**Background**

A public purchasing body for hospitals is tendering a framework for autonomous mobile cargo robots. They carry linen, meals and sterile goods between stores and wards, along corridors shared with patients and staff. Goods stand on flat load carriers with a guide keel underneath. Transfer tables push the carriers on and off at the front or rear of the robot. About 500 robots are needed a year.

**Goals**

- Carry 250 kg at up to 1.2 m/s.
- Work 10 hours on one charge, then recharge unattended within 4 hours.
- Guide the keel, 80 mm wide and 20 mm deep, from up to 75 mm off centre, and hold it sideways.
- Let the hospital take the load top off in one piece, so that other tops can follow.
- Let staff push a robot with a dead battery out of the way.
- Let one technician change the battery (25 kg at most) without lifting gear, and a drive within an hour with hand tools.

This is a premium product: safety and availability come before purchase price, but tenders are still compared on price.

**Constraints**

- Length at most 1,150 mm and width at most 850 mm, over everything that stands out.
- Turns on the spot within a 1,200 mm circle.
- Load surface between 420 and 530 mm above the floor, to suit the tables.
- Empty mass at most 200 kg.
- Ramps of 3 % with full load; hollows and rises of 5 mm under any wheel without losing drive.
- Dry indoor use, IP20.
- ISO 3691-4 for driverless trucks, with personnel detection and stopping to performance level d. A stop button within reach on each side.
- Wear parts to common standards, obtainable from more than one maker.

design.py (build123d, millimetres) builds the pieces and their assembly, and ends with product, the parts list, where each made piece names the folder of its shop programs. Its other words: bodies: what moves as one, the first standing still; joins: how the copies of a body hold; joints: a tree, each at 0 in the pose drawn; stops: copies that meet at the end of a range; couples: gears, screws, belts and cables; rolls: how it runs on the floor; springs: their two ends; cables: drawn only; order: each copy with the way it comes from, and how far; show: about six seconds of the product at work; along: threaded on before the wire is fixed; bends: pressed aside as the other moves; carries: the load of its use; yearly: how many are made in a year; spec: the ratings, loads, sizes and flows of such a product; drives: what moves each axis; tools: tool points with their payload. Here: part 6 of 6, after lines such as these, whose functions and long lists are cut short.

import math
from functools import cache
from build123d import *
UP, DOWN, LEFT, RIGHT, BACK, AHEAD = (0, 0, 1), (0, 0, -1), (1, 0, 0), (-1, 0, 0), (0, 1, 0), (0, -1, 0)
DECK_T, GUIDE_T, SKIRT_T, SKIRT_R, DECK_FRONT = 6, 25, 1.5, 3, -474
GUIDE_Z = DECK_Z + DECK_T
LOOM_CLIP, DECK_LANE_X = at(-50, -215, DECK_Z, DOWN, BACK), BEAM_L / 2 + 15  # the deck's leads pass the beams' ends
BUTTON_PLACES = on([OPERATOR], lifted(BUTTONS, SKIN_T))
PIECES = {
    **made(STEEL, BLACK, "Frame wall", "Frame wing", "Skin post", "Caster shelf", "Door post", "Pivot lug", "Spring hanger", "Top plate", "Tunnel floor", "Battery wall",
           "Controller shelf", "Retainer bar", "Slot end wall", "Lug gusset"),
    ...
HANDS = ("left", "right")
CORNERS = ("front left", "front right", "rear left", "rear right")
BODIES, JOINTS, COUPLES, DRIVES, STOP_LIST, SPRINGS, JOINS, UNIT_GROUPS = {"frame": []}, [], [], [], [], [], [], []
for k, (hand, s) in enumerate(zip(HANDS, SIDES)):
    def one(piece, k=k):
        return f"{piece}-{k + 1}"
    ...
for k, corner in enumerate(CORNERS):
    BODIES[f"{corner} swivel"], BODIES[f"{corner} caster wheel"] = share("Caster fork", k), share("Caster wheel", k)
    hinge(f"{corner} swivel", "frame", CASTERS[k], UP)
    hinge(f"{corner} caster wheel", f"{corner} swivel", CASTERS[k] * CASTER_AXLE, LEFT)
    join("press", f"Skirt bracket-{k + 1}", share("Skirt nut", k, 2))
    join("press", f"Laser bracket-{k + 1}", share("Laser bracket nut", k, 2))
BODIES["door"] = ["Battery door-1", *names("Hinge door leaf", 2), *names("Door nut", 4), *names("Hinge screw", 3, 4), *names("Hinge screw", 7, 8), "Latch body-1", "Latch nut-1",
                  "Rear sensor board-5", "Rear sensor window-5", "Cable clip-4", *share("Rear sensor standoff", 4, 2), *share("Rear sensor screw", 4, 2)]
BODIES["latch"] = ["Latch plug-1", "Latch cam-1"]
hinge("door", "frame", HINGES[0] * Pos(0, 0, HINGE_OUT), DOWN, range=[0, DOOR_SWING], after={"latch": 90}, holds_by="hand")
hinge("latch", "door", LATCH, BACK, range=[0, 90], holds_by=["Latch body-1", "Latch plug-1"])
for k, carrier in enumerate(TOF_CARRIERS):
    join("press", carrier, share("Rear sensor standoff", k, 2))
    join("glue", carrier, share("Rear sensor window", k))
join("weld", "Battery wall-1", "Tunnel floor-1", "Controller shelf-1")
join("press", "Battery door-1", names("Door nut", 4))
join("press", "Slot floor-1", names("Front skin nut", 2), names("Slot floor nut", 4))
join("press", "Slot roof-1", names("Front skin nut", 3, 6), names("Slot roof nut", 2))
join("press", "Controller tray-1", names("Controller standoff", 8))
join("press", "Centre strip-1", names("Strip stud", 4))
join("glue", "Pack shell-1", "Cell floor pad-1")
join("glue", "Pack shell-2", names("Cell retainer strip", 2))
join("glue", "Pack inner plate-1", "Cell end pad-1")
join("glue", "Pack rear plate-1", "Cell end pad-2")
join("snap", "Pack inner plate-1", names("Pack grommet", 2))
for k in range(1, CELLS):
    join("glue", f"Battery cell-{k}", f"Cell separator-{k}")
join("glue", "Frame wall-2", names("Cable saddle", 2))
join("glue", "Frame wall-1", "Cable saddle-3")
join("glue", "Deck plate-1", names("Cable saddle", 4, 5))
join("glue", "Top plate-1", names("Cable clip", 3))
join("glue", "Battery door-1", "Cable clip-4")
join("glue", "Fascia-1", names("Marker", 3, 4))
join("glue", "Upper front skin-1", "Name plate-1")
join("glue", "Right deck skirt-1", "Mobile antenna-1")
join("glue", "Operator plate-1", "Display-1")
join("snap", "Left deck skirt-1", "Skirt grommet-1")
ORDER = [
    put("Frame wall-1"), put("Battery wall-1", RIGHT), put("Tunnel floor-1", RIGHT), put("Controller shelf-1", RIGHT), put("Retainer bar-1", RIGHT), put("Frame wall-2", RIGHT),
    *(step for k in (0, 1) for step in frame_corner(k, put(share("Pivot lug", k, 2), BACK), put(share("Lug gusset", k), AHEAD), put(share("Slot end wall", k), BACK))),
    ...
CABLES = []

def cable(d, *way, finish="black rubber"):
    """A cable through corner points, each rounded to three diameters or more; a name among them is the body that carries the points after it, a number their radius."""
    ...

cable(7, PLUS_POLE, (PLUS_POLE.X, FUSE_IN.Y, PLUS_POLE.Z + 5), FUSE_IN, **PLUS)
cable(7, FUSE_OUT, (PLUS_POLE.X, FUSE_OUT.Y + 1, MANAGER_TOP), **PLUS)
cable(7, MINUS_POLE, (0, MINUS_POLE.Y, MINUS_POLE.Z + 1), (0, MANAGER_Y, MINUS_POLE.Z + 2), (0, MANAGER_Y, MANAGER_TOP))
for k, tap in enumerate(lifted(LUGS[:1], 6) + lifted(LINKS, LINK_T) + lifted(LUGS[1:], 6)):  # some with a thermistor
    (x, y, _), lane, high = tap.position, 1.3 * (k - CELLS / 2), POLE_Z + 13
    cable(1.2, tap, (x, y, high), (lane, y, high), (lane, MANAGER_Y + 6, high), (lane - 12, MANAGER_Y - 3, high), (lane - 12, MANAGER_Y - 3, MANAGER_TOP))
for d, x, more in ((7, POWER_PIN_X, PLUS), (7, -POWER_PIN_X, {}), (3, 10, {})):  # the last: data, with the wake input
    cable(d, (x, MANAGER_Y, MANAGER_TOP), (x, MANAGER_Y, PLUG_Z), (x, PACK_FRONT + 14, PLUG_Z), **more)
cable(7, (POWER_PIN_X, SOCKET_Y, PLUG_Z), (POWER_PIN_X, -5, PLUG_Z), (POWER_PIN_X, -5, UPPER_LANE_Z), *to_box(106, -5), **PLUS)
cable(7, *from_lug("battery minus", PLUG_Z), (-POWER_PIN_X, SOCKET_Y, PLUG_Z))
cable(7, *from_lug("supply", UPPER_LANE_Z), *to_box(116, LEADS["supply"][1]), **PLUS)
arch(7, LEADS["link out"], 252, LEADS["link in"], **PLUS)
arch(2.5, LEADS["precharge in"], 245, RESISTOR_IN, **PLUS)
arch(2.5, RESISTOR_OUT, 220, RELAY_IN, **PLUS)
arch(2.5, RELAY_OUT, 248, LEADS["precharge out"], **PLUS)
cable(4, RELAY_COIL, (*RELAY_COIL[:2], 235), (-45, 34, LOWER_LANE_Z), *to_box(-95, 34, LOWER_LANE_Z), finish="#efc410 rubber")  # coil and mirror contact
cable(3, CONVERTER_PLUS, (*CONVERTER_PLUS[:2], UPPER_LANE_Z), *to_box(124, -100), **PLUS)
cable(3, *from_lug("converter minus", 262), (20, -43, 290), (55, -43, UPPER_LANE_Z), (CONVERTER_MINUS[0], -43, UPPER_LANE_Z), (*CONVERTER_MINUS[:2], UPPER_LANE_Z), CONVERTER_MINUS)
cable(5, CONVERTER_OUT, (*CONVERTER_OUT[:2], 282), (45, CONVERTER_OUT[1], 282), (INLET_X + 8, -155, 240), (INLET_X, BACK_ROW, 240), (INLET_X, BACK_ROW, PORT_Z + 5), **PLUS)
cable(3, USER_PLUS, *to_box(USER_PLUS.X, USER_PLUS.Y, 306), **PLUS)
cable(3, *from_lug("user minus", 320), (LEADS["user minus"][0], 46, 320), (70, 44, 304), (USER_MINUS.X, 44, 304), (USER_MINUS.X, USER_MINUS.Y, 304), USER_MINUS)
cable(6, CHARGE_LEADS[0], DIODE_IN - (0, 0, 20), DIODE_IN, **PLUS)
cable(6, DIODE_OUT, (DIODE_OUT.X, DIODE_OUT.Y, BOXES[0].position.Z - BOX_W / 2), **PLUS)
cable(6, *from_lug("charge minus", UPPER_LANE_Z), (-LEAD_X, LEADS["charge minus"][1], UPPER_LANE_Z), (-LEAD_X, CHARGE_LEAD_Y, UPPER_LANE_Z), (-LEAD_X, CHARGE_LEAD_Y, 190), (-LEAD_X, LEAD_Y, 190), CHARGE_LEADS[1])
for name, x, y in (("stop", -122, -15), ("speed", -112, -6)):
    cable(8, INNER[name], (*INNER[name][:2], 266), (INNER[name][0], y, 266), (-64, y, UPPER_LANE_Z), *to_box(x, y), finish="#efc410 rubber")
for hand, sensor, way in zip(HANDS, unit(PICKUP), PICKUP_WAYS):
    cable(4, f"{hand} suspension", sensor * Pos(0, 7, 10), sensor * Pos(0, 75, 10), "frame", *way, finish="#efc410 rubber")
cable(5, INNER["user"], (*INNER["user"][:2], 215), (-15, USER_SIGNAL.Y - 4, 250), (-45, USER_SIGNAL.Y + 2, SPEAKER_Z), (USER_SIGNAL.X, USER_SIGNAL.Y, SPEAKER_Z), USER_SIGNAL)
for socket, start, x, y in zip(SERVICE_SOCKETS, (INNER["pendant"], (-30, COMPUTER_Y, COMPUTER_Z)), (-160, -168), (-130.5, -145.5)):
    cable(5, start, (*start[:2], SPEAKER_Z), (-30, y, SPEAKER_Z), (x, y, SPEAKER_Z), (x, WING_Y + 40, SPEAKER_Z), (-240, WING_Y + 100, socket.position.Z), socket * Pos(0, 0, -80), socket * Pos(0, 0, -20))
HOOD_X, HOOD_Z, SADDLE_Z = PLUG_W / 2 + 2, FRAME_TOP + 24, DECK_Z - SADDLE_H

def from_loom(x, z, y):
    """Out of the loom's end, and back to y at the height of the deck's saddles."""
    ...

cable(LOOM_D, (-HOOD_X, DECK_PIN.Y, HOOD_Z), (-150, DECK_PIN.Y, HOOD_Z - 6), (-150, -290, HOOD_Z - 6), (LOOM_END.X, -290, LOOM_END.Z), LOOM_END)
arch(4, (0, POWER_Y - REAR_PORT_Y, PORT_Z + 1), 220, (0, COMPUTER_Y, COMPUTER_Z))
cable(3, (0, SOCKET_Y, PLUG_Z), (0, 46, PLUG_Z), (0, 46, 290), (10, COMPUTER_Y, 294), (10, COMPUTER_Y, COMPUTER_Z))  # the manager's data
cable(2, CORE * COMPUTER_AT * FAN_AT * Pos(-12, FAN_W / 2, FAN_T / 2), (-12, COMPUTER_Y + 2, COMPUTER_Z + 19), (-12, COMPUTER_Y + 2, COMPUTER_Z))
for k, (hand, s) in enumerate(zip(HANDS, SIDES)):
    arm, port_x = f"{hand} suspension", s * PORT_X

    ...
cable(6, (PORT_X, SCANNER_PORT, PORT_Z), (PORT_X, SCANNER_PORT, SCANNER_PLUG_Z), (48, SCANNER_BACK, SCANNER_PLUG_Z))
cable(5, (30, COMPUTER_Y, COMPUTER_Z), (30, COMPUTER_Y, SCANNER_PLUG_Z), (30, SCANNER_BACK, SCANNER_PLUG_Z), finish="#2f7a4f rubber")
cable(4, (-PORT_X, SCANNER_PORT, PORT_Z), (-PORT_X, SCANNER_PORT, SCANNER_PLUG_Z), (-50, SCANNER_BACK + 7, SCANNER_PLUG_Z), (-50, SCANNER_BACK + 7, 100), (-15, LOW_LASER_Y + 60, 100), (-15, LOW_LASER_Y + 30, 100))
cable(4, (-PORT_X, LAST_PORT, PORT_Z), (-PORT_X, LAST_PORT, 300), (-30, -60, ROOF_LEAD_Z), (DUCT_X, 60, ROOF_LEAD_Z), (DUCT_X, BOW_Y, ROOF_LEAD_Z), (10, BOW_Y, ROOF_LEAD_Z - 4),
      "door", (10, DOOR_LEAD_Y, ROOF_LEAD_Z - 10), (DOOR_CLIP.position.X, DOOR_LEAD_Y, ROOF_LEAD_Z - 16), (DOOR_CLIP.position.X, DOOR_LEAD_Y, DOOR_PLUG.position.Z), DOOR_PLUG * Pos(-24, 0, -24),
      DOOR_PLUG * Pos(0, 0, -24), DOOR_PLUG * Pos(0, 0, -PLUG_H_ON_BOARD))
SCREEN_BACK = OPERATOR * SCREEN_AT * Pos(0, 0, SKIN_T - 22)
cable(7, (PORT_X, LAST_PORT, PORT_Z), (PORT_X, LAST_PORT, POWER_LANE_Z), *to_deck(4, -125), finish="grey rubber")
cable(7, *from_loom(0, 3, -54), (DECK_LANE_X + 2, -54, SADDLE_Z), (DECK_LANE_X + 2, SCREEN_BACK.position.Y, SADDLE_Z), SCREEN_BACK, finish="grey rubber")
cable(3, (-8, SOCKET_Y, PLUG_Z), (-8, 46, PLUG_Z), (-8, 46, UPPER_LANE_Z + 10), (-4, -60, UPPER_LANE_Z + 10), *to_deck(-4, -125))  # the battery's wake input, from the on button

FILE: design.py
cable(3, *from_loom(0, -2.5, -46), (DECK_LANE_X - 3.5, -46, SADDLE_Z + 2), (DECK_LANE_X - 3.5, SCREEN_BACK.position.Y + 8, SADDLE_Z + 2), SCREEN_BACK * Pos(8, 0))
for button in BUTTON_PLACES:
    lead = SCREEN_BACK * Pos(math.copysign(20, button.position.Y - SCREEN_BACK.position.Y), (button.position.Z - SCREEN_BACK.position.Z) / 3)
    cable(2.5, lead, lead * Pos(0, 0, -20), button * Pos(0, 0, -42), button * Pos(0, 0, -30))

product = {
    "name": "Autonomous mobile cargo robot with a cart-guiding deck",
    "yearly": 500,
    "pieces": PIECES,
    "bodies": BODIES,
    "joins": JOINS,
    "joints": JOINTS,
    "couples": COUPLES,
    "drives": DRIVES,
    "stops": STOP_LIST,
    "springs": SPRINGS,
    "bends": [[f"Lever boot-{k}", f"Brake lever-{k}"] for k in (1, 2)],
    "rolls": {"along": list(AHEAD),
              "wheels": [[f"{hand} wheel", f"Wheel tread-{k}"] for k, hand in enumerate(HANDS, 1)] + [[f"{corner} caster wheel", f"Caster wheel-{k}"] for k, corner in enumerate(CORNERS, 1)]},
    "tools": [{"on": "Centre strip-1", "at": [0, 0, GUIDE_Z + SKIRT_T], "payload_kg": 250}],  # the load lies on the two guide plates, with its middle here
    "carries": [{"on": ["Left guide plate-1", "Right guide plate-1"], "newtons": 2450}],
    "cables": CABLES,
    "order": ORDER,
    "show": [{"light": True, "seconds": 0.3}, {"move": {"roll": 700}, "seconds": 1.8},
             {"move": {f"{hand} suspension": 2 for hand in HANDS}, "seconds": 0.3},
             {"move": {**{f"{hand} suspension": 0 for hand in HANDS}, **{f"{corner} swivel": 180 for corner in CORNERS}}, "seconds": 0.7},
             {"move": {"roll": 0}, "seconds": 1.8}, {"move": {"latch": 90}, "seconds": 0.4}, {"move": {"door": 100}, "seconds": 0.9}],
    "spec": {"grams": 173000, "volts": 25.6, "watts": 170, "run_hours": 10, "ip": 20},
}
